**Kick-off: four-axis SCARA robot arm**

Builders of assembly cells for small appliances and electronics need a table-top SCARA robot arm to pick, turn and place parts. Their customers run the cells for ten years and repair them with their own fitters. We plan for 1,500 arms a year.

The arm must:
- reach 600 mm, lift over a 200 mm stroke, and carry 2 kg in normal duty and 6 kg at most;
- with 2 kg, move the tool at 7 m/s across and 1 m/s up and down (heavier loads may run slower);
- sweep 230° at full reach, to serve conveyors on both sides;
- turn a tool and load of 0.1 kg·m² through 90° in 0.3 s, and make at least one full turn;
- sink no more than 0.25 mm at the tool under 6 kg;
- neither drop nor turn its load when power fails.

It must fit:
- table plates with four M8 threads on 160 × 178 mm and two 6 mm dowels 190 mm apart, 36 mm ahead of the threads' centre;
- cells whose roof is 900 mm above the table;
- our existing controller, which takes 200 to 220 V and up to 1,550 W, and whose cables end in MIL-DTL-5015 plugs of sizes 24-28 and 20-29;
- grippers that clamp on a 20 mm h7 shank with a 14 mm bore, and need fifteen signal cores, two 6 mm air lines and one 4 mm air line.

One fitter should be able to lift it, so 25 kg is the limit. Motors and moving cables must be replaceable in the customer's own workshop.

The works cost should be about €2,600, with €150,000 for all tooling. We are a light-alloy foundry with a machine shop, and have no furnace to heat-treat castings.

## Design

## What 600 mm and 6 kg ask of the joints

I allow 3.5 kg for the inner arm, 6.5 kg for the outer arm with its motors, and 1 kg for the quill, the shaft that carries the tool. Stretched out with 2 kg, the shoulder turns (2 + 1) × 0.6² + 6.5 × 0.42² + 3.5 × 0.2² ≈ 2.4 kg·m².

At rest, 6 kg and the quill weigh 7 × 9.81 = 69 N. The hardest vertical case is the lift's peak thrust of 390 N. It tilts the shoulder with 390 × 0.6 = 234 N·m, plus about 34 N·m from the arm's own weight. With the elbow at 90° it twists the inner arm with 390 × 0.275 = 107 N·m.

## Where motors and cables go

The links are 325 and 275 mm long.

| Choice | Option | At the brief's limits | Result |
|---|---|---|---|
| Cables to the outer arm | Through both joints | The 16 mm bundle needs the axis where a 14 mm motor shaft stands; hollow drives cost more | Rejected |
| | Loop overhead | Stays under the 900 mm roof | Chosen |
| Elbow motor | At the shoulder, with a belt | Saves 0.85 × 0.325² = 0.09 kg·m², 4% of the total, and adds a 325 mm belt drive | Rejected |
| | On the elbow axis | Motor, reducer and arm in line | Chosen |
| Lift and roll | Separate screw beside a splined shaft | A second shaft and a carriage with 200 mm of travel | Rejected |
| | One shaft with screw and spline tracks, two rotary nuts | Bought as a matched set | Chosen |
| Roll reduction | One belt stage, 4.4 to 1 | 3.75 N·m peak: 90° takes 0.41 s | Fails |
| | Two stages, 13 to 1 | 11 N·m peak: 0.24 s | Chosen |

The shoulder motor hangs in the pedestal. A tall housing on a narrow rear column holds the encoder board and backup cells, and brings the cable loop's rear end level with the outer arm's top. The lift and roll motors stand side by side, 95 mm from the elbow axis, to keep the elbow's inertia low.

## Four drives against their loads

| Axis | Must move | Motor and reduction | Rated / peak | Motor speed at axis maximum |
|---|---|---|---|---|
| Shoulder, 420°/s | 2.4 kg·m² | 400 W, strain wave 50 to 1 | 39 / 98 N·m | 3,500 rpm |
| Elbow, 720°/s | about 0.4 kg·m² | 200 W, strain wave 50 to 1 | 22 / 56 N·m | 6,000 rpm |
| Lift, 1,100 mm/s | 69 N held | 100 W, belt 48:32, lead 20 mm | 130 / 390 N | 4,950 rpm |
| Roll, 2,000°/s | 0.1 kg·m² | 100 W, belts 80:18 and 44:15 | 3.7 / 11 N·m | 4,350 rpm |

The shoulder reaches full speed in about 7.33 / (98 / 2.4) = 0.18 s, its own rotor left out. The elbow's ratio is set by speed: 80 to 1 would hold it to 450°/s at 6,000 rpm, and the tip to 6.6 m/s. With the same belt, a 10 mm screw lead would need 9,000 rpm for 1 m/s. The last roll belt pulls 11 / 0.035 = 314 N at peak.

When power fails, the lift motor's brake holds 0.38 N·m against 69 × 0.02 / 2π / 1.5 = 0.15 N·m. That is not enough alone: with its spline nut free, the quill would wind down through the held screw nut. The roll motor therefore has a brake too. While the controller supplies 24 V, a button on the outer arm releases both.

## Castings that stay stiff and leave the die

The inner arm has a closed top and an open underside, so its die needs no core. An open section twists easily, so crossed ribs run from hub to elbow. Its top is 209 mm above the table.

Pressure dies for three large castings would use up the tooling money. Gravity dies suit 1,500 a year and ask for 1 to 1.5° of draft and 2 mm of stock on milled faces. The shoulder housing is hollow above and below its narrow throat, so it is sand cast on a core.

| Pieces | Material | Process |
|---|---|---|
| Base, inner arm, outer arm | A356 | gravity die cast, milled, painted |
| Shoulder housing | A356-T6 | sand cast, T6 treated outside, milled, painted |
| Arm cover | PC-ABS V0 | injection moulded |
| Reducer flanges, nut adapter, nut housing, sleeve, elbow cap, spacer | 6061-T6 | turned, drilled where screwed |
| Nut pulleys | 6061-T6 | turned from toothed bar |
| Idler block | 6061-T6 | milled |
| Idler shaft | C45 | turned, seats ground |
| Stop collars | stainless 303 | turned, slit |
| Motor plates | S235 | laser cut, tapped, zinc plated |
| Panels, lids, tray, cable brackets | 5052-H32 | laser cut, bent where needed |
| Two circuit boards | FR4 | placed and soldered |

Motors, reducers, screw spline, belts, the other pulleys, bearings, seals and connectors are bought.

## End stops beyond the working range

Each arm joint has a urethane sleeve on a 12 mm pin. The shoulder works to ±130° and touches its stop at 132.5°; the elbow works to ±142° and touches at 143.3°. The pins are unhardened, so that they bend at about 8 kN (estimate) and can be driven out and renewed. Pads 10 mm thick back the contact spots.

## A cable loop that turns with the elbow

The bundle runs in a conduit of 23 mm bore and fills (16 / 23)² = 48% of it. Swivel fittings sit at both ends, one of them on the elbow axis. The bundle is tied only outside the conduit, about 850 mm apart, so that the twist spreads. The three air lines and fifteen user cores run with it to a panel on the outer arm.

At ±130° the fittings are 258 mm apart. A 642 mm run from a mean height of 467 mm can then rise at most √(321² − 129²) = 294 mm, which puts the conduit's outside below 780 mm.

## Assembly and service

1. Build the outer arm on the bench: elbow drive, quill with spline nut from below, roll belt and idler, screw nut from above, collars, then the two brake motors.
2. Fit the shoulder drive to the base, then the inner arm.
3. Lower the outer arm into the elbow well, screw it from below and fit the cap.
4. Fit cable brackets, user panel and loom, then thread the cover over the loom's free end.
5. Bolt on the housing, which hides the shoulder screws. Add tray, rear panel, plugs, cells and lids.

For a new shoulder motor, the arm comes off the table. A plug in the hub gives access to the shaft screw, and the motor leaves downward with the inner arm in place. For a new elbow motor, the outer arm is lifted out first, since the well's closed floor hides the shaft screw. The lift and roll motors come off upward on their plates, once the cover is lifted and the user panel unscrewed. The moving loom is a spare part of its own: its rear end has plugs and fits push-in air unions, and its front end brings the user socket soldered on.

## Check against the brief

- **Reach, stroke, payload:** 600 mm and 200 mm met; the quill's end travels from 117 mm above the mounting face to 83 mm below it, so the lowest part of the stroke needs a raised base or an opening in the table; whether the cells can give either is to be asked of the buyer. 6 kg is to be tested: the tilt ratings of the shoulder and elbow bearings must be confirmed for about 270 and 115 N·m.
- **Speed with 2 kg:** met in lift, 1.1 m/s. Across, the joints' speeds add up to 7.33 × 0.6 + 12.57 × 0.275 = 7.85 m/s at full stretch; whether the shoulder's peak torque brings both there together is to be tested. So is the spline nut, which the load then pulls sideways with 2 × (7.33² × 0.325 + 19.9² × 0.275) ≈ 250 N. With 6 kg the controller holds both arm joints together to 55%.
- **Sweep:** met, 260° against 230°.
- **Roll:** met, 0.24 s of the 0.3 s allowed, and ±360°; settling to be tested.
- **Sag:** to be tested; estimate 0.15 to 0.18 mm.
- **Power failure:** met at rest, since both brakes hold the quill: 0.38 N·m each, against 0.15 N·m at the lift motor and 0.22 / 13 = 0.02 N·m at the roll motor. How far a moving load runs on is to be tested; the two arm joints have no brakes.
- **Table:** the foot's holes match, on 160 × 178 mm, with dowel holes 190 mm apart and 36 mm ahead. The dowels' fit isn't shown: their holes still need a fit and a position tolerance in the model.
- **Plugs, shank, air and signals:** met, with receptacles 24-28 and 20-29, a 20 mm h7 quill with a 14 mm bore, two 6 mm air lines and one of 4 mm, and fifteen cores.
- **Roof:** met, below 780 mm.
- **Power:** the motors' ratings add up to 800 W; peaks to be tested on the controller.
- **Mass:** to be weighed. The budget was 19.5 kg; the tall housing brings the estimate to 22.4 kg before wires.
- **Workshop repair:** access met; times to be tested.
- **Ten years' use:** not shown. The lives of reducers, screw spline, bearings and belts must be worked out from the cells' duty cycle, which the buyer has yet to give.
- **Cost:** not costed; the pieces must be priced against €2,600, and dies, mould and core box against €150,000. Gravity dies, in-line drives and one plate pattern for both brake motors serve it.
- **End stops:** missed. The shoulder stop takes about 22 J (estimate), but a full-speed overrun with 6 kg brings at least ½ × (2.4 + 4 × 0.6²) × 7.33² = 103 J and would damage castings. Before release, both arm joints need stops that alone halt 6 kg at full speed, as the controller can fail while someone is in reach. Held to 8 kN, 103 J takes 103 / 8 = 13 mm of travel, and the sleeve's wall is 4 mm. To be worked out for each joint are the energy with both joints moving and the motors still driving, then an absorber's travel, force and place, and the castings behind it. The model doesn't have these stops yet; it still shows the sleeved 12 mm pins.

Trade-offs, and what they leave open:
- At 8 kN the housing's column sees an estimated 125 MPa. Sand-cast A356 yields at about 85 MPa untreated and 165 MPa in T6, so the housing goes out for T6 treatment before milling.
- Folded to one side, the outer arm can hit the housing; the controller keeps that zone shut. The controller also keeps the quill raised over the rear cables. Both hazards stay open: before release these limits need safety-rated monitoring, or else the elbow's stop must move in to 115°, where the arm clears the housing, and the cables need a guard.
- The loom's life in twist is to be tested.

design.py (build123d, millimetres) builds the pieces and their assembly, and ends with product, the parts list, where each made piece names the folder of its shop programs. Its other words: bodies: what moves as one, the first standing still; joins: how the copies of a body hold; joints: a tree, each at 0 in the pose drawn; couples: gears, screws, belts and cables; order: each copy with the way it comes from, and how far; show: about six seconds of the product at work; stands: false if it is held, hung or bolted down; mounted: what a wall, door or bench holds; yearly: how many are made in a year; spec: the ratings, loads, sizes and flows of such a product; drives: what moves each axis; tools: tool points with their payload; unit: two parts of one bought reducer or screw; harnesses: wires and cables with their ends, holds and runs, cut to length; tolerances: datums, sizes and fits that matter, by piece. Part 1 of 3:

FILE: design.py
"""Four-axis SCARA robot, 600 mm reach, 200 mm stroke, 6 kg."""
import math
from functools import cache

from build123d import *


# Axes. Heights count from the table; each link's own x runs from its joint to the next.
INNER_LINK, OUTER_LINK, STROKE = 325, 275, 200
J1_ZERO, J1_POSE, J2_POSE = 180, -32, 45  # at its zero the inner arm points away from the column
J1_RANGE, J2_RANGE, J4_RANGE = 130, 142, 360

# Shop practice
DRAFT, CORE_DRAFT = 1, 1.5
STOCK = 2  # machining allowance on castings
FIT = 0.04  # a pilot's play, off the shaft
LEAD_IN = 0.5
PITCH = {3: 0.5, 4: 0.7, 5: 0.8, 6: 1, 8: 1.25}
CLEAR = {3: 3.4, 4: 4.5, 5: 5.5, 6: 6.6, 8: 9}
SINK = {3: 6, 4: 8, 5: 10, 8: 16}
RUN_OUT = 3  # pitches of core hole under a blind thread


def polar(radius, angle, centre=(0, 0)):
    return centre[0] + radius * math.cos(math.radians(angle)), centre[1] + radius * math.sin(math.radians(angle))


def bolt_circle(d, count, start=0, centre=(0, 0)):
    return [polar(d / 2, start + 360 * k / count, centre) for k in range(count)]


def grid(xs, ys):
    return [(x, y) for x in xs for y in ys]


def both(v):
    return -v, v


def mirrored(points):
    return [(x, side) for x, y in points for side in both(y)]


# Servo motors: flange width and thickness, body length, pilot, bolt circle and screws, shaft. The 60 frames have an oil seal, the 40 frames a brake
FRAME_60 = dict(width=60, flange=8, pilot=50, pcd=70, bolts=4, screw=5, shaft=14, reach=30, brake=0)
FRAME_40 = dict(width=40, flange=6, pilot=30, pcd=46, bolts=2, screw=4, shaft=8, reach=25, brake=26, length=102, mouth=(0, 0, 1))
MOTOR = {"J1": dict(FRAME_60, length=105, mouth=(1, 0, 0)), "J2": dict(FRAME_60, length=85, mouth=(0, 0, -1)), "J3": FRAME_40, "J4": FRAME_40}
ENCODER_LENGTH, SOCKET_BLOCK, SOCKET_Y, MOTOR_PILOT = 20, (14, 32, 16), 8, 3
OIL_SEAL = (24, 4)  # outside, width
KEY = (5, 5, 16)  # DIN 6885 A

# Hat-type strain wave reducers with crossed roller bearing, and their flanges
REDUCER = {"J1": dict(ring=85, ring_pcd=77, teeth=64, outer=110, outer_pcd=102, outer_screws=16, height=34, screw=4, seals=(66, 89),
                      flange=140, pilot=100, flange_pcd=126, flange_hole=CLEAR[6]),
           "J2": dict(ring=70, ring_pcd=62, teeth=51, outer=90, outer_pcd=84, outer_screws=12, height=29, screw=3, seals=(53, 74),
                      flange=112, pilot=86, flange_pcd=99, flange_hole=5)}
RATIO, RING_SCREWS, FLANGE_SCREWS = 50, 12, 6
FLANGE_WEB, PILOT, SPIGOT, CORD = 12, 4, 3, 1.5
MOTOR_FACE, SEAL_DEPTH, MOTOR_SEAL_RECESS = FLANGE_WEB + PILOT, 0.8 * CORD, 53.8

# Base
PEDESTAL_R, PEDESTAL_TOP, FLANK = 90, 109, 12
FOOT, FOOT_CORNER = (192, 210, 18), 10
FOOT_HOLES = grid(both(80), both(89))
FOOT_DOWELS, DOWEL, DOWEL_DEPTH = grid([-36], both(95)), 6, 9
FOOT_POCKETS, FOOT_POCKET = mirrored([(-80, 68), (-58, 91), (58, 91)]), 20
BASE_WALL, BASE_REAR, BASE_REAR_WALL = 4, 166, 12
NECK_D, NECK_TOP, NECK_RING = 144, 149, 6
NECK_ROOT = 5  # the fillet that leads the arm's tilting moment into the deck, inside the hub's skirt
FLOOR_Z, FLOOR_SHEET, FLOOR_SEAT, FLOOR_SCREWS = 5, 1.5, 20, mirrored([(-56, 56), (110, 57)])
COLUMN_BOLTS, COLUMN_DOWELS = grid(both(19), (28, 90)), grid(both(40), [59])  # y and z
DOWEL_PRESS, DOWEL_SLIP = DOWEL - 0.03, DOWEL + 0.03  # the dowels are pressed into the base and slip into the column
CABLE_WAY, CABLE_WAY_Z = 36, 59
MARK, MARK_LINE = (3, 14, 1.5), 0.5  # zero marks: width, length, depth where cast; depth where engraved
MASTER_AT = {"J1": (0, -70), "J2": (-76, 0)}  # in housing and outer arm: at a joint's zero a 6 mm gauge pin passes on into the inner arm
MASTER_SLOT = 2  # J1's pin enters a radial slot, which takes up the tolerances of base and column

# Shoulder housing
HOUSING_BOTTOM, HOUSING_TOP, HOUSING_REAR, COLUMN_FRONT = 213, 452, 212, 168
HOUSING_BEVEL, BEVEL_BLEND, HOUSING_EDGE, COLUMN_BLEND = (48, 30), 20, 6, 6
COLUMN_CORNER = 10  # the inner arm clears the column's front corners until its bumper is pressed flat
COLUMN_BEAD = (20, 80, 236)  # a bead backs each corner and leads the stop's load down to the bolts: size, from and to
HOUSING_WALL, COLUMN_FOOT, COLUMN_FLANGE, REAR_WALL, LEDGE, LID_THREAD = 4, 2, 9, 6.5, 7, 6.5
KEY_WAY = 20  # through tray and floor on the J1 axis, to the screw that frees the motor from its wave generator
LID_R, LID_Z, LID_SPLIT, LID_END, LID_LAP, LID_SHEET, CONDUIT_SHEET = 82, 449, 100, 169, 12, 1.5, 3
LID_SCREWS, CONDUIT_PLATE_SCREWS = mirrored([(-53, 53), (88, 58)]), mirrored([(110, 53), (160, 42.5)])
CONDUIT_X, CONDUIT_CROWN, CONDUIT_D, CONDUIT_BORE = 141, 630, 30.9, 23
FITTING_D, FITTING_HIGH, FITTING_THREAD = 44, 40, 32
FITTING_BORE, BUNDLE = 25, 16  # the bundle passes the fittings freely
WINDOW_WIDTH, PANEL_WIDTH, PANEL_LAP, PANEL_SHEET = 56, 80, 10, 4
# The sockets lie at the column's foot, below the outer arm's sweep; the raised quill passes over the power and signal plugs.
PANEL_WINDOW, SERVICE_WINDOW = (17, 150), (172, 360)  # from and to
SERVICE_SCREWS, PANEL_SCREWS = grid(both(34), SERVICE_WINDOW), grid(both(34), PANEL_WINDOW)
RECEPTACLE = {"power": dict(z=40, flange=44, pitch=35, shell=36), "signal": dict(z=88, flange=38, pitch=29.4, shell=29)}  # MIL-DTL-5015 shells 24 and 20
REAR_DSUB_Z, REAR_AIR_Z, AIR_PITCH = 119, 138, 18.5
AIR_LINES = [(-1, 6), (0, 4), (1, 6)]  # place in the row, tube
UNION_THREAD, TUBE_BORE = {4: 12, 6: 14}, {4: 2.5, 6: 4}
DSUB_CUT, DSUB_PITCH = (28, 11.5), 33.3  # DA-15 of IEC 60807-3
TRAY_FRONT, TRAY_WIDTH, TRAY_SHEET, TRAY_Z, TRAY_THREAD = -50, 76, 3, 238, 10
TRAY_REAR, TRAY_SCREWS = CONDUIT_X + BUNDLE / 2 + TRAY_SHEET, grid((-42, 128), both(30))
UPSTAND, HOSE_WINDOW, REAR_TIE_Z, TIE_SLOT = (46, 108), (30, 24, 82), 335, (3, 6)  # the tray's tie post: width and height; its window's width, sill and head
ENCODER_BOARD, ENCODER_BOARD_X, BOARD, BOARD_INSET, BOARD_SPACER = (74, 68), 78, 1.6, 4, 8
CELL_XS, HOLDER, HOLDER_SCREW_Y = both(20), (17, 58, 14), 15
CLIP_X, CLIP_SCREWS, EARTH_AT = 181, grid(both(20), [182]), (-20, 200)  # bosses in the column, behind the service cover
CLIP_D, CLIP_BAND, CLIP_REACH = 8, 1.2, 11.5

# Inner arm
ELBOW_R, ARM_TOP, ARM_EDGE, BELLY_EDGE, HUB_BOTTOM = 68, 209, 3, 2.5, 113
ARM_BELLY = [(20, 134), (255, 156)]  # the underside rises from the hub to the elbow
ARM_PARTING, ARM_WALL, RIB = 205.5, 4, 4
RIB_CROSSING, RIB_ANGLE = 182, 23  # crossed ribs run from the hub to the elbow well
WELL_D, CAP_Z, CAP_D, CAP_HIGH, CAP_PCD = 127, 155, 110, 11, 100
J1_STOP_X, J2_STOP_X, BUMPER_D, BUMPER_HIGH = 116, 144, 20, {"J1": 27, "J2": 21}  # the bumpers meet the housing at 132.5 degrees and the inner arm at 143.3
# Each bumper is a sleeve on an unhardened pin. In an overrun the pin bends at about 8 kN, before its seat yields; it is driven out and renewed.
STOP_PIN, STOP_PIN_LENGTH, STOP_BOSS = 12, {"J1": 60, "J2": 55}, 24
STOP_SEAT, STOP_DEPTH = STOP_PIN - 0.03, {joint: STOP_PIN_LENGTH[joint] - high for joint, high in BUMPER_HIGH.items()}
STOP_PAD, STOP_PAD_X, STOP_RIB = (26, 10), {"J1": 76, "J2": 209}, 5  # a pad, long and thick, backs each spot that a bumper meets, and a rib ties the two
PLUG, PLUG_PITCH, PLUG_LENGTH = 14, 1.5, 10  # DIN 906, over the J1 wave generator's screw
J1_RING_Z = NECK_TOP + FLANGE_WEB
J1_OUT_Z = J1_RING_Z + REDUCER["J1"]["height"]

# Outer arm
TAIL_R, TAIL_X, NOSE_R = 78, -12, 66
BODY_BOTTOM, SEAM, BODY_EDGE = 216, 259, 6
BODY_WALL, BODY_FLOOR = 3.5, 220
ELBOW_SEAT, ELBOW_DECK = 208, 222
ELBOW_FLARE = 79  # inside, the elbow's boss runs out into the floor at this angle from the upright and takes in the feet of the posts
HAUNCH, HAUNCH_X = (10, 16, 44), 254  # each stringer widens into the horseshoe at the nose: width, length at that width, whole length; its front end
J2_RING_Z = ELBOW_SEAT - FLANGE_WEB
J2_OUT_Z = J2_RING_Z - REDUCER["J2"]["height"]
NOSE_SEAT, NOSE_DECK, NOSE_TOP, NOSE_BORE, NOSE_PCD, BELT_GATE = 215, 226, 260, 76, 88, 72
NUT_HOUSING_ANGLES = (-110, -55, 0, 55, 110)
POST_TOP, POST_D, LUG = 270, 10, (12, 8)
LUG_PLAY, LUG_LEAD_IN = 0.3, (2, 20)  # the cover seats on the nose lug and clears the side lugs; height and angle of their lead-in
STOP_BOSS_TOP = BODY_BOTTOM + STOP_DEPTH["J2"] + 4
KEEL, KEEL_X, KEEL_Z = (24, 5), 168, 203  # the elbow's boss is cast as low as the keel, and the raw arm stands on both
ARM_LINES = (PEDESTAL_R + MARK[1] / 2, INNER_LINK + TAIL_X - TAIL_R - MARK[1] / 2)  # on the inner arm's top, beside the marks of housing and tail

# Arm cover
CROWN, CROWN_EDGE, COVER_WALL = 446, 24, 2.8
BROW = [(350, 355), (244, 367), (102, CROWN)]  # side view, from the nose up to the crown
BROW_BLEND, BROW_EDGE = 40, 5
SKIRT_TOP, SKIRT_EDGE = 304, 4.5
CHEEK, CHEEK_FLARE = [(62.5, 296), (40, 359), (19, 452)], 14  # radius about the quill by height; how the cheeks open rearward
QUILL_HOLE, QUILL_WELL = 51, 330  # the well guards the belts
WELL_LIP = (43, 2)  # bore and height of a lip there, which passes the collar but no finger
VENT, VENT_PITCH, VENT_SLANT = (9, 2), 14, 7
VENT_GROUPS, VENT_ROWS = [(187, 6), (84, 6), (-17, 3)], (278, 283.5, 289)  # first slot and count; heights
COVER_SCREW_Z, COVER_SCREW_XS = 264.5, (0, 202)
COVER_HOLE, COVER_SLOT = CLEAR[4] + 0.3, 2  # the side holes are slots, for shrinkage and warmth
COVER_GATE, GATE_RELIEF = (OUTER_LINK / 2, -70.5), (14, 0.8)  # the rim is relieved under the cover's gate
USER_PANEL, USER_PANEL_X, USER_PANEL_Z, USER_LAP = (134, 96), 11, 438, 3
USER_AIR_X, USER_DSUB, USER_BUTTON, BUTTON_THREAD = 42, (65, -11), (61, 27), 12

# Ball screw spline, size 20
QUILL_D, QUILL_BORE, LEAD, QUILL_END, QUILL_LENGTH, TOOL_END = 20, 14, 20, 117, 428, 26
NUT_D, NUT_FLANGE, NUT_FLANGE_T, NUT_PCD, NUT_RING, NUT_CORE, NUT_NOSE = 48, 64, 6, 56, 25, 39.5, 8
NUT = {"spline": dict(length=59, pcd=30, z=219), "screw": dict(length=45, pcd=31, z=302)}  # z: the flange's seat
ADAPTER_D, ADAPTER_BOTTOM, NUT_HOUSING_FLANGE = 100, 197, 8
SLEEVE_D, SLEEVE_BOTTOM, SLEEVE_FLANGE = 48, 162, 2
COLLAR_D, COLLAR_HIGH, COLLAR_SLIT, COLLAR_SCREW_X, COLLAR_SEAT, CUSHION = 39, 14, 1.5, 13.5, 5, 4
COLLAR_SINK = 7.5  # takes the head of an ISO 4762 M4, plain or knurled
RING_WIRE, RING_RECESS = 2, (22.4, 4)  # a wire ring DIN 7993 A 20 backs the upper collar, shut in its recess
RING_Z = QUILL_LENGTH - RING_RECESS[1] + RING_WIRE / 2
ROLL_LINE_X = -41  # the J4 mark under the nut adapter; at zero the quill's flat faces it

# Belt drives: pitch, teeth of the small and large pulley and of the belt, belt width, height of its middle
BELT = {"lift": dict(pitch=3, small=32, large=48, teeth=165, width=9, z=317.5), "roll": dict(pitch=5, small=15, large=44, teeth=70, width=20, z=241.5),
        "motor": dict(pitch=3, small=18, large=80, teeth=113, width=15, z=293.5)}
# HTD 3M and 5M: pitch line to land and to back, the tooth's height and radius, the radius of the pulley's tips
HTD = {3: dict(land=0.38, back=0.8, tooth=1.17, round=0.89, tip=0.35), 5: dict(land=0.57, back=1.17, tooth=2.06, round=1.53, tip=0.5)}
GROOVE_RELIEF = 0.1  # under the tooth's crest; its flanks bear
PULLEY_HUB, PULLEY_RIM, PULLEY_PLAY, SET_SCREW, SET_SCREW_WAYS = 7.5, 1.2, 1.3, 5, (0, 90)
ROLL_PULLEY_HIGH, LIFT_PULLEY_HIGH, PULLEY_WEB, PULLEY_RECESS = 26, 16, 10, 1.5
MOTOR_Y, PLATE, SLOT, PILLAR = 30, (76, 50, 4), 5, {"J3": 55, "J4": 40}
PLATE_SLOTS = [(-30, -16), (-30, 16), (30, -10), (30, 21)]  # one front pillar stands inside the belt, the other outside
IDLER_SHAFT, IDLER_COLLAR, BEARING = 12, 16, (32, 10)
IDLER_SEAT, IDLER_END = IDLER_SHAFT + 0.009, IDLER_SHAFT - 0.02  # the bearings' seats are ground to m5, the pulleys slip on
BLOCK, BLOCK_CORNER, BLOCK_EAR, BLOCK_D, BLOCK_BOTTOM, BLOCK_TOP = (48, 110), 8, 8, 40, 254.5, 296.5
BLOCK_POST_X, BLOCK_POST_Y, BLOCK_POST_D, BLOCK_WASHER = 14, 47, 13, 15  # four posts, spread along the belts' pull, which tips the block
BLOCK_SLOTS = grid(both(BLOCK_POST_X), both(BLOCK_POST_Y))
BEARING_ZS = (256.5, 282.5)
CIRCLIP = (33.7, 1.3)  # groove of DIN 472 32 x 1.2

# Cable bracket: three legs round the elbow motor, by direction and distance
LEGS, LEG_WIDTH, LEG_SHEET, LEG_FLANGE, LEG_SCREW = [(90, 48), (180, 56), (270, 48)], 40, 2.5, 22, (13, 12)
BRAKE_BOARD, BRAKE_BOARD_Z = (38, 64), 386
ANCHOR_BLADE = 24  # the cable anchor's blade reaches from the rear leg to the J2 axis, at the board's height


def pitch_radius(belt, wheel):
    return BELT[belt][wheel] * BELT[belt]["pitch"] / (2 * math.pi)


def centres(name):
    """Centre distance at which the belt is taut."""
    belt = BELT[name]
    r1, r2, span = pitch_radius(name, "small"), pitch_radius(name, "large"), belt["teeth"]
    for _ in range(20):
        a = math.asin((r2 - r1) / span)
        span = (belt["teeth"] * belt["pitch"] - r1 * (math.pi - 2 * a) - r2 * (math.pi + 2 * a)) / (2 * math.cos(a))
    return span


LIFT_WAY = -math.degrees(math.asin(MOTOR_Y / centres("lift")))
MOTOR_WAY = math.degrees(math.asin(MOTOR_Y / centres("motor")))
QUILL_AT = (OUTER_LINK, 0)
IDLER_AT = (OUTER_LINK - centres("roll"), 0)
J3_AT, J4_AT = polar(-centres("lift"), LIFT_WAY, QUILL_AT), polar(-centres("motor"), MOTOR_WAY, IDLER_AT)
PLATE_MOTOR_HOLES = bolt_circle(FRAME_40["pcd"], 4, 45)
MOTOR_POSTS = {joint: [(at[0] + x, at[1] + side * y) for x, y in PLATE_SLOTS] for joint, at, side in (("J3", J3_AT, 1), ("J4", J4_AT, -1))}
BLOCK_POSTS = [(IDLER_AT[0] + x, y) for x, y in BLOCK_SLOTS]
DRIVE_POSTS = MOTOR_POSTS["J3"] + MOTOR_POSTS["J4"] + BLOCK_POSTS
ARM_MASTER_HOLES = [tuple(Vector(MASTER_AT["J1"]).rotate(Axis.Z, -J1_ZERO))[:2], (INNER_LINK + MASTER_AT["J2"][0], 0)]
LEG_POSTS, LEG_HEADS = [[polar(y, way + 90, polar(r + x, way)) for way, r in LEGS for y in both(LEG_SCREW[1])] for x in (LEG_SCREW[0], -LEG_SCREW[0])]
EARTH_POST, DRAINS = (-50, -46), grid((90, 205), [0])
UP, DOWN = (Align.CENTER, Align.CENTER, Align.MIN), (Align.CENTER, Align.CENTER, Align.MAX)
CUT = Mode.SUBTRACT


def lean(height, angle=DRAFT):
    return height * math.tan(math.radians(angle))


def level(z):
    return Plane.XY.offset(z)


def board_holes(size):
    return grid(both(size[0] / 2 - BOARD_INSET), both(size[1] / 2 - BOARD_INSET))


def rounds(plane, points, d, depth, mode=CUT):
    """Round holes or studs from the plane; a negative depth goes against its normal."""
    with BuildSketch(plane) as circles:
        with Locations(*points):
            Circle(d / 2)
    extrude(circles.sketch, abs(depth), dir=plane.z_dir * depth, mode=mode)


def tapped(plane, points, size, depth):
    """Blind threads, with the core hole under them."""
    rounds(plane, points, size, depth)
    rounds(plane, points, size - PITCH[size], depth + math.copysign(RUN_OUT * PITCH[size], depth))


def drafted(outline, z0, z1, draft=DRAFT, edge=0):
    """The outline at z0, drawn to z1 with draft, its far edge rounded."""
    with BuildPart() as body:
        for face in (level(z0) * outline).faces():
            extrude(face if face.normal_at().Z * (z1 - z0) > 0 else -face, abs(z1 - z0), taper=draft)
        if edge:
            fillet(body.edges().group_by(Axis.Z)[-1 if z1 > z0 else 0], edge)
    return body.part


def bosses(points, d, z0, z1, mode=Mode.ADD, draft=CORE_DRAFT):
    """Cast bosses that rise from z0 and are d across at z1."""
    for x, y in points:
        add(Solid.make_cone(d / 2 + lean(abs(z1 - z0), draft), d / 2, abs(z1 - z0), Plane((x, y, z0), z_dir=(0, 0, z1 - z0))), mode=mode)


def roots(part, z, shortest=0):
    """The inside corners on a level."""
    return [e for e in part.edges() if all(abs((e @ k).Z - z) < 0.01 for k in (0, 0.3, 1)) and e.length > shortest and e.is_interior]


def disc(d, at=(0, 0)):
    with BuildSketch() as outline:
        with Locations(at):
            Circle(d / 2)
    return outline.sketch


def pear(r0, x0, r1, x1):
    """Two circles on the x axis and their tangents."""
    angle = math.degrees(math.acos((r0 - r1) / (x1 - x0)))
    with BuildSketch() as outline:
        with BuildLine():
            tail = ThreePointArc(polar(r0, angle, (x0, 0)), (x0 - r0, 0), polar(r0, -angle, (x0, 0)))
            nose = ThreePointArc(polar(r1, -angle, (x1, 0)), (x1 + r1, 0), polar(r1, angle, (x1, 0)))
            Line(tail @ 1, nose @ 0)
            Line(nose @ 1, tail @ 0)
        make_face()
    return outline.sketch


def half_width(radius, x):
    return radius / math.cos(math.radians(FLANK)) - lean(x, FLANK)


def drop(radius, rear, corner):
    """Plan of base and housing: round in front, with flanks that close toward a flat rear."""
    half = half_width(radius, rear)
    with BuildSketch() as outline:
        with BuildLine():
            front = ThreePointArc(polar(radius, 90 - FLANK), (-radius, 0), polar(radius, FLANK - 90))
            Polyline(front @ 1, (rear, -half), (rear, half), front @ 0)
        make_face()
        fillet(outline.vertices().group_by(Axis.X)[-1], corner)
    return outline.sketch


def broken(corners):
    """A turned profile of (radius, z); a third number chamfers that corner."""
    points = []
    for k, (r, z, *edge) in enumerate(corners):
        for other in (corners[k - 1], corners[(k + 1) % len(corners)]) if edge else ():
            share = edge[0] / math.dist((r, z), other[:2])
            points.append((r + (other[0] - r) * share, z + (other[1] - z) * share))
        points += [] if edge else [(r, z)]
    return points


def turned(corners, mode=Mode.ADD):
    with BuildSketch(Plane.XZ) as section:
        Polygon(*broken(corners), align=None)
    revolve(section.sketch, Axis.Z, mode=mode)


def ring(bore, d, z0, z1, mode=Mode.ADD):
    turned([(bore / 2, z0), (d / 2, z0), (d / 2, z1), (bore / 2, z1)], mode)


def flange_holes(joint):
    return bolt_circle(REDUCER[joint]["flange_pcd"], FLANGE_SCREWS)


def ring_holes(joint):
    return bolt_circle(REDUCER[joint]["ring_pcd"], RING_SCREWS)


def output_holes(joint):
    return bolt_circle(REDUCER[joint]["outer_pcd"], REDUCER[joint]["outer_screws"])


def motor_holes(joint):
    return bolt_circle(MOTOR[joint]["pcd"], MOTOR[joint]["bolts"], 45)


# ---- Castings

@cache
def base_casting():
    spread, deck, ceiling = lean(PEDESTAL_TOP + STOCK), PEDESTAL_TOP - BASE_WALL, NECK_TOP - NECK_RING
    with BuildSketch() as foot:
        RectangleRounded(*FOOT[:2], FOOT_CORNER)
    with BuildSketch() as mark:
        with Locations((-PEDESTAL_R, 0)):
            Rectangle(2 * MARK[2], MARK[0])
    with BuildSketch() as columns:
        for at, way in zip(FLOOR_SCREWS, both(135) + both(90 - FLANK)):
            with Locations(polar(6, way, at)):
                SlotCenterToCenter(12, 13, rotation=way)
    with BuildPart() as room:
        add(drafted(drop(PEDESTAL_R + spread - BASE_WALL - 1, BASE_REAR - BASE_REAR_WALL + spread, 10), -STOCK, deck, edge=4))
        add(drafted(disc(NECK_D - 2 * BASE_WALL), deck, ceiling, CORE_DRAFT, 3))
        bosses(flange_holes("J1"), 13, ceiling, ceiling - 12, CUT)
        add(drafted(columns.sketch, deck, FLOOR_Z - STOCK), mode=CUT)
    with BuildPart() as casting:
        add(drafted(foot.sketch, -STOCK, FOOT[2], 2 * DRAFT, 2))
        add(drafted(drop(PEDESTAL_R + spread - 1, BASE_REAR + STOCK + spread, 6), -STOCK, PEDESTAL_TOP, edge=1.5))
        add(drafted(disc(NECK_D), PEDESTAL_TOP, NECK_TOP + STOCK, CORE_DRAFT))
        fillet(roots(casting.part, PEDESTAL_TOP), NECK_ROOT)
        fillet(roots(casting.part, FOOT[2], 30), 1.5)
        add(room.part, mode=CUT)
        bosses([(0, 0)], REDUCER["J1"]["pilot"] - 2 * STOCK - 1, ceiling, NECK_TOP + STOCK, CUT)
        bosses(FOOT_HOLES, SINK[8] + 2, FOOT[2], FOOT[2] - 1, CUT, 10)
        for at in FOOT_POCKETS:
            add(drafted(disc(FOOT_POCKET, at), -STOCK, FOOT[2] - 7, 3, 3), mode=CUT)
        add(drafted(mark.sketch, PEDESTAL_TOP, PEDESTAL_TOP - MARK[1]), mode=CUT)
    return casting.part


def make_base():
    rear = Plane.YZ.offset(BASE_REAR)
    with BuildPart() as base:
        add(base_casting())
        split(bisect_by=Plane.XY)
        split(bisect_by=level(NECK_TOP), keep=Keep.BOTTOM)
        split(bisect_by=rear, keep=Keep.BOTTOM)
        seat(level(NECK_TOP), (0, 0), REDUCER["J1"]["pilot"], -NECK_RING - 1)
        tapped(level(NECK_TOP), flange_holes("J1"), 6, -12)
        rounds(Plane.XY, FOOT_HOLES, CLEAR[8], FOOT[2])
        dowel_holes(Plane.XY, FOOT_DOWELS, DOWEL_DEPTH)
        rounds(Plane.XY, FLOOR_SCREWS, FLOOR_SEAT, FLOOR_Z)
        tapped(level(FLOOR_Z), FLOOR_SCREWS, 4, 8)
        rounds(rear, COLUMN_BOLTS, 8, -BASE_REAR_WALL - 1)
        rounds(rear, COLUMN_DOWELS, DOWEL_PRESS, -BASE_REAR_WALL - 1)
        rounds(rear, [(0, CABLE_WAY_Z)], CABLE_WAY, -BASE_REAR_WALL - 1)
    return base.part


def seat(plane, at, d, depth):
    """A fitting bore with its lead-in."""
    rounds(plane, [at], d, depth)
    add(Solid.make_cone(d / 2 + LEAD_IN, d / 2, LEAD_IN, Plane(plane.from_local_coords(at), z_dir=plane.z_dir * depth)), mode=CUT)


def dowel_holes(plane, points, depth):
    rounds(plane, points, DOWEL, depth)
    rounds(plane, points, DOWEL - 0.2, depth + math.copysign(1, depth))


def side_view(corners, blended):
    """A side view with some corners blended, drawn out from the parting at y = 0 to both sides with draft."""
    with BuildPart() as body:
        with BuildSketch(Plane.XZ) as side:
            Polygon(*corners, align=None)
            fillet([side.vertices().sort_by_distance(corner)[0] for corner in blended], BEVEL_BLEND)
        extrude(amount=PEDESTAL_R + 2, taper=DRAFT)
        mirror(about=Plane.XZ)
    return body.part


def arm_slot():
    """The room in which the inner arm swings: under the housing and round the column's front, with draft from the parting."""
    half, out = half_width(PEDESTAL_R, BASE_REAR), PEDESTAL_R + 20
    corner = (COLUMN_FRONT + lean(half), half)
    behind = polar(3 * COLUMN_CORNER, -FLANK, corner)
    with BuildPart() as slot:
        with BuildSketch() as plan:
            Polygon((-out, 0), (COLUMN_FRONT, 0), corner, behind, (behind[0], out), (-out, out), align=None)
            fillet(plan.vertices().sort_by_distance(corner)[0], COLUMN_CORNER)
        extrude(amount=HOUSING_TOP)
        split(bisect_by=Plane((0, 0, PEDESTAL_TOP + lean(half)), z_dir=(0, lean(1), 1)))
        split(bisect_by=Plane((0, PEDESTAL_R, HOUSING_BOTTOM), z_dir=(0, lean(1), -1)))
        for z, blend in ((HOUSING_BOTTOM, COLUMN_BLEND), (PEDESTAL_TOP, COLUMN_BLEND / 2)):
            fillet([e for e in slot.edges().sort_by_distance((*corner, z)) if abs(e.center().Z - z) < blend][:3], blend)
        mirror(about=Plane.XZ)
    return slot.part


def stop_backing(joint, inside):
    """Plan of the pads behind a stop's two contacts and of the rib between them; inside is the outline that the pads stand on."""
    with BuildSketch() as backing:
        with Locations((STOP_PAD_X[joint], 0)):
            Rectangle(STOP_PAD[0], 2 * PEDESTAL_R)
        add(inside, mode=CUT)
        with Locations((STOP_PAD_X[joint], 0)):
            Rectangle(STOP_RIB, 2 * PEDESTAL_R)
        fillet(backing.vertices().filter_by_position(Axis.Y, 1 - PEDESTAL_R, PEDESTAL_R - 1), 3)
    return backing.sketch


def stop_seat(plane, x, depth):
    """The pin's reamed seat, with a hole behind it that vents it and takes a drift."""
    seat(plane, (x, 0), STOP_SEAT, depth)
    rounds(plane, [(x, 0)], STOP_PIN - 0.2, depth + math.copysign(1, depth))
    rounds(plane, [(x, 0)], CLEAR[6], depth + math.copysign(6, depth))


def housing_openings(out):
    """The top opening with its rebate and both rear windows, run out so far beyond the skin."""
    with BuildPart() as openings:
        extrude(level(LID_Z - LID_THREAD - 1) * drop(LID_R - LID_LAP, LID_END - 3, 6), LEDGE + 1, dir=(0, 0, 1))
        extrude(level(LID_Z) * drop(LID_R, LID_END + 1, 5), HOUSING_TOP - LID_Z + out, dir=(0, 0, 1))
        with BuildSketch(Plane.YZ.offset(HOUSING_REAR - REAR_WALL - 1)):
            for low, high in (SERVICE_WINDOW, PANEL_WINDOW):
                with Locations((0, (low + high) / 2)):
                    RectangleRounded(WINDOW_WIDTH, high - low, 6)
        extrude(amount=REAR_WALL + 1 + out)
    return openings.part


@cache
def housing_room():
    wall, rear, top = HOUSING_WALL, HOUSING_REAR - REAR_WALL, HOUSING_TOP - LEDGE
    floor, front, flange = HOUSING_BOTTOM - lean(PEDESTAL_R) + wall, COLUMN_FRONT + wall, BASE_REAR + COLUMN_FLANGE + 1
    size, low, high = COLUMN_BEAD
    with BuildPart() as bead:
        rounds(level(low), [(front, half_width(PEDESTAL_R - wall, front))], size, high - low, Mode.ADD)
        fillet(bead.edges().filter_by(GeomType.CIRCLE), size / 2 - 2)
    with BuildPart() as room:
        with BuildSketch(Plane.XZ) as side:
            Polygon((-100, floor), (front, floor), (front, PEDESTAL_TOP + 10), (flange, PEDESTAL_TOP - 6), (flange, COLUMN_FOOT + 6), (rear + 10, COLUMN_FOOT + 6),
                    (rear + 10, HOUSING_TOP - HOUSING_BEVEL[1] - 7), (HOUSING_REAR - HOUSING_BEVEL[0] + 3, top), (-100, top), align=None)
            throat, *others = side.vertices().sort_by_distance((front, floor))
            fillet(others, COLUMN_BLEND)
            fillet(side.vertices().sort_by_distance(throat)[0], COLUMN_BLEND + wall)
        extrude(amount=PEDESTAL_R, taper=DRAFT)
        mirror(about=Plane.XZ)
        extrude(drop(PEDESTAL_R - wall, rear, COLUMN_BLEND), HOUSING_TOP, dir=(0, 0, 1), mode=Mode.INTERSECT)
        fillet([room.edges().sort_by_distance((0, y, floor))[0] for y in both(PEDESTAL_R)], wall)  # round the floor and down the column's corners
        add([bead.part, bead.part.mirror(Plane.XZ)], mode=CUT)
        bosses(TRAY_SCREWS, 12, floor, TRAY_Z, CUT)
        bosses(LID_SCREWS + CONDUIT_PLATE_SCREWS, 9, top, LID_Z - LID_THREAD, CUT, 10)
        add(drafted(stop_backing("J1", drop(PEDESTAL_R - STOP_PAD[1], rear, 5)), floor, TRAY_Z - 1), mode=CUT)
        rounds(Plane.YZ.offset(CLIP_X), [*CLIP_SCREWS, EARTH_AT], 12, COLUMN_FRONT - CLIP_X)
    return room.part


@cache
def housing_skin():
    rear, pad, crown = HOUSING_REAR + STOCK, BASE_REAR - STOCK - 1, lean(PEDESTAL_R)
    run, fall = HOUSING_BEVEL
    bevel = [(rear, HOUSING_TOP - fall), (HOUSING_REAR - run, HOUSING_TOP + crown / 2)]
    with BuildPart() as skin:
        add(side_view([(-100, NECK_TOP), (pad, NECK_TOP), (pad, COLUMN_FOOT), (rear, COLUMN_FOOT), *bevel, (-100, bevel[1][1])], bevel))
        extrude(drop(PEDESTAL_R, rear + 20, 5), HOUSING_TOP + 10, dir=(0, 0, 1), mode=Mode.INTERSECT)
        fillet([e for e in skin.edges() if abs(e.center().Y) > 40 and (e.center().Z > HOUSING_TOP - fall or e.center().X > HOUSING_REAR)], HOUSING_EDGE)
        add(arm_slot(), mode=CUT)
    return skin.part


def make_shoulder_housing():
    rear, front, under = Plane.YZ.offset(HOUSING_REAR), Plane.YZ.offset(BASE_REAR), level(HOUSING_BOTTOM - 2)
    with BuildPart() as housing:
        add(housing_skin())
        add(housing_room(), mode=CUT)
        add(housing_openings(10), mode=CUT)
        split(bisect_by=rear, keep=Keep.BOTTOM)
        with BuildSketch(front):
            Rectangle(2 * PEDESTAL_R, 2 * (PEDESTAL_TOP + 10))
        extrude(amount=-2 * STOCK, mode=CUT)
        rounds(front, COLUMN_BOLTS, CLEAR[8], COLUMN_FLANGE + 2)
        rounds(front.offset(COLUMN_FLANGE), COLUMN_BOLTS, SINK[8], 2)
        rounds(front, COLUMN_DOWELS, DOWEL_SLIP, COLUMN_FLANGE + 2)
        rounds(front, [(0, CABLE_WAY_Z)], CABLE_WAY, COLUMN_FLANGE + 2)
        tapped(Plane.YZ.offset(CLIP_X), [*CLIP_SCREWS, EARTH_AT], 4, -7)
        rounds(rear, SERVICE_SCREWS + PANEL_SCREWS, 4, -REAR_WALL - 1)
        rounds(level(LID_Z), LID_SCREWS + CONDUIT_PLATE_SCREWS, 4, -LID_THREAD)
        rounds(under, TRAY_SCREWS, 4, TRAY_Z + 2 - HOUSING_BOTTOM)
        rounds(level(TRAY_Z - TRAY_THREAD), TRAY_SCREWS, CLEAR[5], HOUSING_BOTTOM - TRAY_Z)
        rounds(under, [(0, 0)], KEY_WAY, 2 * HOUSING_WALL)
        rounds(under, [MASTER_AT["J1"]], DOWEL, 2 * HOUSING_WALL)
        with BuildSketch(Plane.YZ.offset(-PEDESTAL_R)):  # zero mark
            with Locations((0, HOUSING_BOTTOM)):
                SlotOverall(2 * MARK[1], MARK[0], rotation=90)
        extrude(amount=MARK[2], mode=CUT)
    return housing.part


@cache
def inner_arm_casting():
    plan, ceiling = pear(PEDESTAL_R, 0, ELBOW_R, INNER_LINK), ARM_TOP - ARM_WALL
    (x0, z0), (x1, z1) = ARM_BELLY
    elbow, stop_end = (INNER_LINK, 0), ARM_TOP - STOP_DEPTH["J1"] - 4
    with BuildPart() as beam:
        add(drafted(plan, ARM_PARTING, HUB_BOTTOM))
        with BuildSketch(Plane.XZ) as under:
            Polygon((-100, 100), (420, 100), (420, z1), (x1, z1), (x0, z0), (-100, z0), align=None)
            fillet(under.vertices().filter_by_position(Axis.X, x0, x1), 100)
        extrude(amount=100, both=True, mode=CUT)
        fillet([e for e in beam.edges() if e.center().Z < z1 + 1 and e.geom_type != GeomType.LINE], BELLY_EDGE)
    with BuildSketch() as pockets:
        inset = ARM_WALL + lean(ARM_PARTING - z0) - 1
        add(pear(PEDESTAL_R - inset, 0, ELBOW_R - inset, INNER_LINK))
        Circle(PEDESTAL_R - 1, mode=CUT)
        add(disc(WELL_D + 2 * RIB, elbow), mode=CUT)
        with Locations((RIB_CROSSING, 0)):
            for way in both(RIB_ANGLE):
                Rectangle(INNER_LINK - ELBOW_R, RIB - 1, rotation=way, mode=CUT)
        fillet(pockets.vertices(), 5)
    with BuildSketch() as spokes:  # from the reducer's seat to the hub's skirt
        with PolarLocations(PEDESTAL_R - 17, 10):
            Rectangle(32, RIB)
    with BuildSketch() as webs:  # from the stop's boss to the hub's skirt and the crossed ribs
        with Locations((J1_STOP_X, 0)):
            Rectangle(STOP_RIB, 2 * lean(RIB_CROSSING - J1_STOP_X, RIB_ANGLE))
            Rectangle(J1_STOP_X - PEDESTAL_R + 2, STOP_RIB, align=(Align.MAX, Align.CENTER))
    with BuildSketch() as foot:  # bears the elbow while its seat is cut, and is milled off afterwards
        with Locations(elbow):
            SlotOverall(ELBOW_R, RIB + 1.5, rotation=90)
    with BuildSketch() as notch:  # over the base's zero mark
        with Locations((PEDESTAL_R - ARM_WALL, 0)):
            Rectangle(2 * ARM_WALL, MARK[0])
    with BuildPart() as room:
        add(drafted(pockets.sketch, z0, ceiling, edge=3))
        add(drafted(disc(2 * (PEDESTAL_R - ARM_WALL - 1)), HUB_BOTTOM, ceiling, edge=3))
        bosses([(J1_STOP_X, 0)], STOP_BOSS, ceiling, stop_end, CUT)
        add(drafted(webs.sketch, ceiling, stop_end + 3), mode=CUT)
        add(drafted(stop_backing("J2", pear(PEDESTAL_R - STOP_PAD[1], 0, ELBOW_R - STOP_PAD[1], INNER_LINK)), ceiling, BODY_BOTTOM - BUMPER_HIGH["J2"] - 3), mode=CUT)
        bosses([(0, 0)], REDUCER["J1"]["outer"] + 9, ceiling, J1_OUT_Z - SPIGOT - STOCK, CUT)
        add(drafted(disc(REDUCER["J1"]["outer"] - 2 * STOCK), J1_OUT_Z - SPIGOT - STOCK, J1_OUT_Z - STOCK, CORE_DRAFT))
        add(drafted(disc(REDUCER["J1"]["ring"]), J1_OUT_Z - STOCK, ceiling - 1, CORE_DRAFT, 3))
        bosses([(0, 0)], PLUG + 10, ceiling, ARM_TOP - PLUG_LENGTH, CUT)
    with BuildPart() as casting:
        add(beam.part)
        add(drafted(disc(2 * PEDESTAL_R), ARM_PARTING, HUB_BOTTOM))
        add(drafted(plan, ARM_PARTING, ARM_TOP, edge=ARM_EDGE))
        add(drafted(pear(PEDESTAL_R - ARM_WALL, 0, ELBOW_R - ARM_WALL, INNER_LINK), ARM_TOP, ARM_TOP + STOCK, 10))
        add(drafted(notch.sketch, HUB_BOTTOM, HUB_BOTTOM + MARK[0]), mode=CUT)
        bosses([elbow], CAP_D + 2, z1, CAP_Z - STOCK)
        add(drafted(foot.sketch, CAP_Z - STOCK, HUB_BOTTOM))
        add(room.part, mode=CUT)
        fillet([e for e in roots(casting.part, ceiling, 300) if e.is_closed and e.radius < NECK_D / 2], 3)
        add(drafted(spokes.sketch, ceiling + 1, J1_OUT_Z - SPIGOT + 1))
        rounds(level(ARM_TOP), [elbow], 2 * ELBOW_R + 4, STOCK)
        add(drafted(disc(WELL_D, elbow), ARM_TOP, J2_OUT_Z + SPIGOT, CORE_DRAFT, 3), mode=CUT)
        add(drafted(disc(REDUCER["J2"]["ring"], elbow), J2_OUT_Z + SPIGOT, CAP_Z + 5, CORE_DRAFT, 3), mode=CUT)
    return casting.part


def zero_lines(plane, xs, depth):
    with BuildSketch(plane) as lines:
        with Locations(*grid(xs, [0])):
            SlotOverall(MARK[1], MARK[0])
    extrude(lines.sketch, abs(depth), dir=plane.z_dir * depth, mode=CUT)


def make_inner_arm():
    elbow = Plane((INNER_LINK, 0, CAP_Z))
    with BuildPart() as arm:
        add(inner_arm_casting())
        split(bisect_by=level(ARM_TOP), keep=Keep.BOTTOM)
        rounds(level(J1_OUT_Z - SPIGOT), [(0, 0)], REDUCER["J1"]["outer"] + 14, -2 * STOCK)
        seat(level(J1_OUT_Z - SPIGOT), (0, 0), REDUCER["J1"]["outer"], SPIGOT)
        rounds(level(J1_OUT_Z), output_holes("J1"), CLEAR[4], ARM_TOP - J1_OUT_Z)
        rounds(level(ARM_TOP), output_holes("J1"), SINK[4], -4.5)
        stop_seat(level(ARM_TOP), J1_STOP_X, -STOP_DEPTH["J1"])
        rounds(level(ARM_TOP), [(0, 0)], PLUG, -PLUG_LENGTH)
        rounds(level(ARM_TOP), ARM_MASTER_HOLES[1:], DOWEL, -2 * ARM_WALL)
        with BuildSketch(level(ARM_TOP)):
            with Locations(ARM_MASTER_HOLES[0]):
                SlotCenterToCenter(MASTER_SLOT, DOWEL, rotation=90)
        extrude(amount=-2 * ARM_WALL, mode=CUT)
        zero_lines(level(ARM_TOP), ARM_LINES, -MARK_LINE)
        rounds(elbow, [(0, 0)], CAP_D + 10, HUB_BOTTOM - CAP_Z)
        seat(level(J2_OUT_Z + SPIGOT), (INNER_LINK, 0), REDUCER["J2"]["outer"], -SPIGOT)
        rounds(elbow, output_holes("J2"), CLEAR[3], J2_OUT_Z - CAP_Z)
        tapped(elbow, bolt_circle(CAP_PCD, 4, 45), 3, 7)
    return arm.part


def cover_plan(inset=0, ahead=0):
    return pear(TAIL_R - inset, TAIL_X + ahead, NOSE_R - inset, OUTER_LINK + ahead)


def cover_screws():
    """Planes on the cover's skin under its five screws."""
    side = math.degrees(math.acos((TAIL_R - NOSE_R) / (OUTER_LINK - TAIL_X)))
    spots = [((OUTER_LINK + NOSE_R, 0), 0)]
    for x in COVER_SCREW_XS:
        y = (TAIL_R - (x - TAIL_X) * math.cos(math.radians(side))) / math.sin(math.radians(side))
        spots += [((x, y), side), ((x, -y), -side)]
    return [Plane((*polar(-lean(COVER_SCREW_Z - SEAM), way, at), COVER_SCREW_Z), x_dir=(*polar(1, way + 90), 0), z_dir=(*polar(1, way), lean(1))) for at, way in spots]


@cache
def outer_arm_casting():
    top = POST_TOP + STOCK
    with BuildSketch() as horseshoe:  # carries the nut housing, open toward the belt
        add(disc(ADAPTER_D, QUILL_AT))
        add(disc(BELT_GATE, QUILL_AT), mode=CUT)
        with Locations((OUTER_LINK - ADAPTER_D / 2, 0)):
            Rectangle(ADAPTER_D, BELT_GATE, mode=CUT)
        fillet(horseshoe.vertices().group_by(Axis.X)[0], 2)
    with BuildSketch() as lugs:
        for plane in cover_screws():
            with Locations(Location((plane.origin.X, plane.origin.Y), math.degrees(math.atan2(plane.x_dir.Y, plane.x_dir.X)))):
                RectangleRounded(LUG[0], 2 * (LUG[1] + COVER_WALL), 4)
    with BuildSketch() as ribs:
        for x, _ in MOTOR_POSTS["J3"][::2]:
            with Locations((x, 0)):
                Rectangle(RIB + 1, 2 * TAIL_R)
        with Locations((J2_STOP_X, 0)):  # webs of the stop's boss
            Rectangle(STOP_RIB, 2 * BLOCK_POST_Y)
            Rectangle(J2_STOP_X - MOTOR_POSTS["J3"][2][0], STOP_RIB, align=(Align.MAX, Align.CENTER))
    with BuildSketch() as stringers:
        with Locations(*grid([IDLER_AT[0] + 16], both(BLOCK_POST_Y))):
            Rectangle(146, RIB + 1)
        with Locations((HAUNCH_X, BLOCK_POST_Y)):
            haunch = Polygon((0, 0), (-HAUNCH[2], 0), (-HAUNCH[1], -HAUNCH[0]), (0, -HAUNCH[0]), align=None)
        mirror(haunch, Plane.XZ)
    with BuildSketch() as keel:
        with Locations((KEEL_X, 0)):
            SlotOverall(*KEEL)
    with BuildSketch() as mark:
        with Locations((TAIL_X - TAIL_R, 0)):
            Rectangle(2 * MARK[2], MARK[0])
    shoulder, (high, angle) = POST_TOP - LUG_LEAD_IN[0], LUG_LEAD_IN
    with BuildPart() as under_cover:
        add(drafted(cover_plan(COVER_WALL), SEAM, BODY_FLOOR - 1))
        add(drafted(cover_plan(COVER_WALL + LUG_PLAY, LUG_PLAY), SEAM, shoulder))
        add(drafted(cover_plan(COVER_WALL + LUG_PLAY + lean(shoulder - SEAM), LUG_PLAY), shoulder, top + high, angle))
    with BuildPart() as inside:
        add(drafted(lugs.sketch, BODY_FLOOR, top))
        add(drafted(ribs.sketch, BODY_FLOOR, SEAM - 12))
        add(drafted(stringers.sketch, BODY_FLOOR, SEAM - 18))
        bosses(MOTOR_POSTS["J3"] + MOTOR_POSTS["J4"] + LEG_POSTS + [EARTH_POST], POST_D, BODY_FLOOR, top, draft=DRAFT)
        bosses(BLOCK_POSTS, BLOCK_POST_D, BODY_FLOOR, top, draft=DRAFT)
        add(under_cover.part, mode=Mode.INTERSECT)
    with BuildPart() as casting:
        add(drafted(cover_plan(), SEAM, BODY_BOTTOM, edge=BODY_EDGE))
        add(drafted(cover_plan(BODY_WALL), SEAM, BODY_FLOOR, edge=3), mode=CUT)
        add(inside.part)
        add(drafted(keel.sketch, BODY_BOTTOM, KEEL_Z, 2 * DRAFT, 1))
        add(drafted(mark.sketch, BODY_BOTTOM, BODY_BOTTOM + MARK[1]), mode=CUT)
        bosses([(0, 0)], REDUCER["J2"]["flange"], BODY_BOTTOM, KEEL_Z)
        bosses([(0, 0)], REDUCER["J2"]["flange"], BODY_FLOOR, ELBOW_DECK + 1, draft=ELBOW_FLARE)
        bosses([QUILL_AT], ADAPTER_D, BODY_BOTTOM, NOSE_SEAT - STOCK)
        bosses([QUILL_AT], ADAPTER_D, BODY_FLOOR, NOSE_DECK)
        bosses([(J2_STOP_X, 0)], STOP_BOSS, BODY_FLOOR, STOP_BOSS_TOP)
        add(drafted(horseshoe.sketch, NOSE_DECK, NOSE_TOP + STOCK))
        bosses([(0, 0)], REDUCER["J2"]["pilot"] - 2 * STOCK - 1, ELBOW_DECK + 1, KEEL_Z, CUT)
        bosses([QUILL_AT], NOSE_BORE - 2 * STOCK - 4, NOSE_DECK, NOSE_SEAT - STOCK, CUT)
    return casting.part


def make_outer_arm():
    with BuildPart() as arm:
        add(outer_arm_casting())
        rounds(level(ELBOW_SEAT), [(0, 0)], REDUCER["J2"]["flange"] + 6, KEEL_Z - ELBOW_SEAT)
        split(bisect_by=level(POST_TOP), keep=Keep.BOTTOM)
        rounds(level(NOSE_SEAT), [QUILL_AT], ADAPTER_D + 6, -2 * STOCK)
        rounds(level(NOSE_TOP), [QUILL_AT], ADAPTER_D + 4, 2 * STOCK)
        seat(level(ELBOW_SEAT), (0, 0), REDUCER["J2"]["pilot"], ELBOW_DECK + 2 - ELBOW_SEAT)
        seat(level(NOSE_SEAT), QUILL_AT, NOSE_BORE, PILOT)
        seat(level(NOSE_TOP), QUILL_AT, NOSE_BORE, NOSE_SEAT - NOSE_TOP)
        rounds(level(ELBOW_SEAT), flange_holes("J2"), CLEAR[5], ELBOW_DECK - ELBOW_SEAT)
        rounds(level(ELBOW_DECK), flange_holes("J2"), SINK[5], 2)
        rounds(level(NOSE_SEAT), adapter_holes(QUILL_AT)[3:], 4, NOSE_DECK - NOSE_SEAT)
        tapped(level(NOSE_SEAT), adapter_holes(QUILL_AT)[:3], 4, 9)
        stop_seat(level(BODY_BOTTOM), J2_STOP_X, STOP_DEPTH["J2"])
        rounds(level(BODY_BOTTOM), [MASTER_AT["J2"]], DOWEL, BODY_FLOOR - BODY_BOTTOM)
        rounds(level(SEAM), [COVER_GATE], GATE_RELIEF[0], -GATE_RELIEF[1])
        rounds(level(BODY_BOTTOM), DRAINS, CLEAR[6], BODY_FLOOR - BODY_BOTTOM)
        tapped(level(NOSE_TOP), nut_housing_holes(QUILL_AT), 4, -9)
        tapped(level(POST_TOP), DRIVE_POSTS, 5, -10)
        tapped(level(POST_TOP), LEG_POSTS + [EARTH_POST], 4, -8)
        for plane in cover_screws():
            rounds(plane, [(0, 0)], 4, -LUG[1] - COVER_WALL)
    return arm.part


def adapter_holes(at=(0, 0)):
    return [polar(NOSE_PCD / 2, way, at) for way in (-80, 0, 80, 150, 210)]


def nut_housing_holes(at=(0, 0)):
    return [polar(NOSE_PCD / 2, way, at) for way in NUT_HOUSING_ANGLES]


# ---- Moulded cover

@cache
def cover_form(inset):
    """The cover's outer body, or with inset the room inside it."""
    with BuildSketch() as cheek:
        with BuildLine():
            arc = ThreePointArc(*[(r - inset, z - inset / 3) for r, z in CHEEK])
            Polyline(arc @ 1, (0, (arc @ 1).Y), (0, (arc @ 0).Y), arc @ 0)
        make_face()
    with BuildPart() as wedge:  # round at the nose, opening rearward
        section = Plane((*QUILL_AT, 0), x_dir=(*polar(1, CHEEK_FLARE - 90), 0), z_dir=(*polar(1, CHEEK_FLARE + 180), 0)) * cheek.sketch
        revolve(section, Axis((*QUILL_AT, 0), (0, 0, 1)), 180 - 2 * CHEEK_FLARE)
        flank = extrude(section, 400, dir=(*polar(1, CHEEK_FLARE + 180), 0))
        mirror(flank, Plane.XZ)
        with BuildSketch(level((arc @ 0).Y)):
            Polygon(QUILL_AT, polar(400, 180 - CHEEK_FLARE, QUILL_AT), polar(400, 180 + CHEEK_FLARE, QUILL_AT), align=None)
        extrude(amount=(arc @ 1).Y - (arc @ 0).Y)
        with BuildSketch(Plane.XZ) as side:
            Polygon(*[(x - inset / 4, z - inset) for x, z in BROW], (-200, CROWN - inset), (-200, SEAM), (BROW[0][0], SEAM), align=None)
            fillet(side.vertices().filter_by_position(Axis.X, 0, OUTER_LINK), BROW_BLEND)
        extrude(amount=200, both=True, mode=Mode.INTERSECT)
        top = [f for f in wedge.faces() if f.normal_at().Z > 0.8]
        rim = [e for e in wedge.edges() if sum(e in f.edges() for f in top) == 1 and e.center().X > -100]
        fillet(rim, BROW_EDGE - inset)
    with BuildPart() as form:
        add(drafted(cover_plan(inset), SEAM, CROWN - inset, edge=CROWN_EDGE - inset))
        add(wedge.part, mode=Mode.INTERSECT)
        add(drafted(cover_plan(inset), SEAM, SKIRT_TOP - inset, edge=SKIRT_EDGE - inset))
    return form.part

def vent_slots():
    """Slanted slots in the side view."""
    length, high = VENT
    with BuildSketch(Plane.XZ) as slots:
        with Locations(*[(x - k * VENT_PITCH - row * VENT_SLANT, z) for x, count in VENT_GROUPS for k in range(count) for row, z in enumerate(VENT_ROWS)]):
            Polygon((length / 2 + 1, -high / 2), (length / 2 - 1, high / 2), (-length / 2 - 1, high / 2), (1 - length / 2, -high / 2), align=None)
    return slots.sketch


def user_outline(inset=0):
    with BuildSketch() as outline:
        with Locations((USER_PANEL_X, 0)):
            Rectangle(USER_PANEL[0] - 2 * inset, USER_PANEL[1] - 2 * inset)
        fillet(outline.vertices().group_by(Axis.X)[-1], 8 - inset)
        fillet(outline.vertices().group_by(Axis.X)[0], 28 - inset)
    return outline.sketch


@cache
def cover_room():
    with BuildPart() as room:
        add(cover_form(COVER_WALL))
        bosses([QUILL_AT], QUILL_HOLE + 3, CROWN, QUILL_WELL, CUT, DRAFT)
    return room.part


def make_arm_cover():
    with BuildPart() as cover:
        add(cover_form(0))
        add(cover_room(), mode=CUT)
        bosses([QUILL_AT], QUILL_HOLE, CROWN, QUILL_WELL + WELL_LIP[1], CUT, DRAFT)
        bosses([QUILL_AT], WELL_LIP[0], QUILL_WELL + WELL_LIP[1], QUILL_WELL, CUT, DRAFT)
        extrude(level(USER_PANEL_Z) * user_outline(USER_LAP), 10, dir=(0, 0, 1), mode=CUT)
        extrude(vent_slots(), TAIL_R + 2, both=True, mode=CUT)
        with BuildSketch(Plane.XZ):
            with Locations(*grid(COVER_SCREW_XS, [COVER_SCREW_Z])):
                SlotCenterToCenter(COVER_SLOT, COVER_HOLE)
        extrude(amount=TAIL_R, both=True, mode=CUT)
        rounds(Plane.YZ.offset(OUTER_LINK), [(0, COVER_SCREW_Z)], COVER_HOLE, NOSE_R)
    return cover.part


# ---- Turned and milled pieces. A profile starts in the bore at the lower end and runs outward.

def flange_profile(joint):
    """z = 0 is the circular spline's seat."""
    size = REDUCER[joint]
    bore, pilot, rim, spigot = MOTOR[joint]["pilot"] / 2, (size["pilot"] - FIT) / 2, size["flange"] / 2, size["ring"] / 2
    collar = [(rim, SPIGOT, LEAD_IN)] if joint == "J1" else [(rim, 0, LEAD_IN), (spigot + 4, 0), (spigot + 4, SPIGOT, LEAD_IN)]  # the flange that rides on the arm is lightened
    return [(bore, SEAL_DEPTH - MOTOR_FACE, 0.3), (MOTOR_SEAL_RECESS / 2, SEAL_DEPTH - MOTOR_FACE), (MOTOR_SEAL_RECESS / 2, -MOTOR_FACE), (pilot, -MOTOR_FACE, LEAD_IN), (pilot, -FLANGE_WEB), (rim, -FLANGE_WEB, LEAD_IN), *collar,
            (spigot, SPIGOT, LEAD_IN), (spigot, 0), (bore, 0, LEAD_IN)]


def reducer_flange(joint):
    size, back = REDUCER[joint], level(-MOTOR_FACE)
    with BuildPart() as flange:
        turned(flange_profile(joint))
        rounds(back, flange_holes(joint), size["flange_hole"], MOTOR_FACE + SPIGOT)
        rounds(back, ring_holes(joint), CLEAR[size["screw"]], MOTOR_FACE)
        rounds(back, ring_holes(joint), SINK[size["screw"]], size["screw"] + 0.5)
        tapped(back, motor_holes(joint), 5, 9)
    return flange.part


def make_shoulder_flange():
    return reducer_flange("J1")


def make_elbow_flange():
    return reducer_flange("J2")


CAP_PROFILE = [(0, -CAP_HIGH), (CAP_D / 2, -CAP_HIGH, 1.5), (CAP_D / 2, 0, LEAD_IN), (CAP_PCD / 2 - 4, 0, LEAD_IN), (CAP_PCD / 2 - 4, 2.5 - CAP_HIGH), (0, 2.5 - CAP_HIGH)]
ADAPTER_LOW, SLEEVE_SCREWS = ADAPTER_BOTTOM - NOSE_SEAT, bolt_circle(NUT_PCD, 3, 30)
ADAPTER_PROFILE = [(NUT_D / 2, ADAPTER_LOW, LEAD_IN), (ADAPTER_D / 2 - 0.5, ADAPTER_LOW, LEAD_IN), (ADAPTER_D / 2 - 0.5, ADAPTER_LOW + 7), (ADAPTER_D / 2 + 1, ADAPTER_LOW + 10), (ADAPTER_D / 2 + 1, 0, LEAD_IN),
                   ((NOSE_BORE - FIT) / 2, 0), ((NOSE_BORE - FIT) / 2, PILOT, LEAD_IN), (NUT_D / 2, PILOT, LEAD_IN)]
NUT_HOUSING_HIGH = NUT["screw"]["z"] - NOSE_TOP
NUT_HOUSING_PROFILE = [(NUT_FLANGE / 2 - 2, -PILOT, LEAD_IN), ((NOSE_BORE - FIT) / 2, -PILOT, LEAD_IN), ((NOSE_BORE - FIT) / 2, 0), (ADAPTER_D / 2 - 1, 0, LEAD_IN), (ADAPTER_D / 2 - 1, NUT_HOUSING_FLANGE, LEAD_IN),
                       (NUT_FLANGE / 2 + 2, NUT_HOUSING_FLANGE, 2), (NUT_FLANGE / 2 + 2, NUT_HOUSING_HIGH, LEAD_IN), (NUT_D / 2, NUT_HOUSING_HIGH, LEAD_IN),
                       (NUT_D / 2, NUT_HOUSING_HIGH - 16), (NUT_FLANGE / 2 - 2, NUT_HOUSING_HIGH - 22)]
SLEEVE_LOW = SLEEVE_BOTTOM - ADAPTER_BOTTOM
SLEEVE_PROFILE = [(QUILL_D / 2 + 1, SLEEVE_LOW, LEAD_IN), (SLEEVE_D / 2, SLEEVE_LOW, 1), (SLEEVE_D / 2, -SLEEVE_FLANGE), (NUT_FLANGE / 2, -SLEEVE_FLANGE, 0.3), (NUT_FLANGE / 2, 0, 0.3), (NUT_D / 2 - 0.1, 0),
                  (NUT_D / 2 - 0.1, 2, LEAD_IN), (NUT_CORE / 2 + 1.25, 2, LEAD_IN), (NUT_CORE / 2 + 1.25, SLEEVE_LOW + 5), (QUILL_D / 2 + 1, SLEEVE_LOW + 5)]
COLLAR_PROFILE = [(QUILL_D / 2, 0, LEAD_IN), (COLLAR_D / 2, 0, LEAD_IN), (COLLAR_D / 2, COLLAR_HIGH, LEAD_IN), (RING_RECESS[0] / 2, COLLAR_HIGH, LEAD_IN),
                  (RING_RECESS[0] / 2, COLLAR_HIGH - RING_RECESS[1]), (QUILL_D / 2, COLLAR_HIGH - RING_RECESS[1])]


def make_elbow_cap():
    with BuildPart() as cap:
        turned(CAP_PROFILE)
        rounds(Plane.XY, bolt_circle(CAP_PCD, 4, 45), CLEAR[3], -CAP_HIGH)
    return cap.part


def make_nut_adapter():
    with BuildPart() as adapter:
        turned(ADAPTER_PROFILE)
        rounds(Plane.XY, adapter_holes(), CLEAR[4], ADAPTER_LOW)
        rounds(level(ADAPTER_LOW), adapter_holes(), SINK[4], 5)
        tapped(level(PILOT), bolt_circle(NUT_PCD, 6), 4, -8)
        tapped(level(ADAPTER_LOW), SLEEVE_SCREWS, 3, 6)
        zero_lines(level(ADAPTER_LOW), [ROLL_LINE_X], MARK_LINE)
    return adapter.part


def make_nut_housing():
    with BuildPart() as housing:
        turned(NUT_HOUSING_PROFILE)
        rounds(Plane.XY, nut_housing_holes(), CLEAR[4], NUT_HOUSING_FLANGE)
        tapped(level(NUT_HOUSING_HIGH), bolt_circle(NUT_PCD, 6), 4, -8)
    return housing.part


def make_nut_sleeve():
    with BuildPart() as sleeve:
        turned(SLEEVE_PROFILE)
        rounds(Plane.XY, SLEEVE_SCREWS, CLEAR[3], -SLEEVE_FLANGE)
    return sleeve.part


def make_stop_collar():
    screw = [(COLLAR_SCREW_X, COLLAR_HIGH / 2)]
    with BuildPart() as collar:
        turned(COLLAR_PROFILE)
        rounds(Plane.XZ.offset(COLLAR_SEAT), screw, COLLAR_SINK, COLLAR_D / 2)
        rounds(Plane.XZ, screw, CLEAR[4], COLLAR_SEAT)
        rounds(Plane.XZ, screw, 4, -COLLAR_D / 2)
        Box(COLLAR_D, COLLAR_SLIT, COLLAR_HIGH, align=(Align.MIN, Align.CENTER, Align.MIN), mode=CUT)
    return collar.part


def tip_radius(belt, wheel):
    return round(pitch_radius(belt, wheel) - HTD[BELT[belt]["pitch"]]["land"], 2)
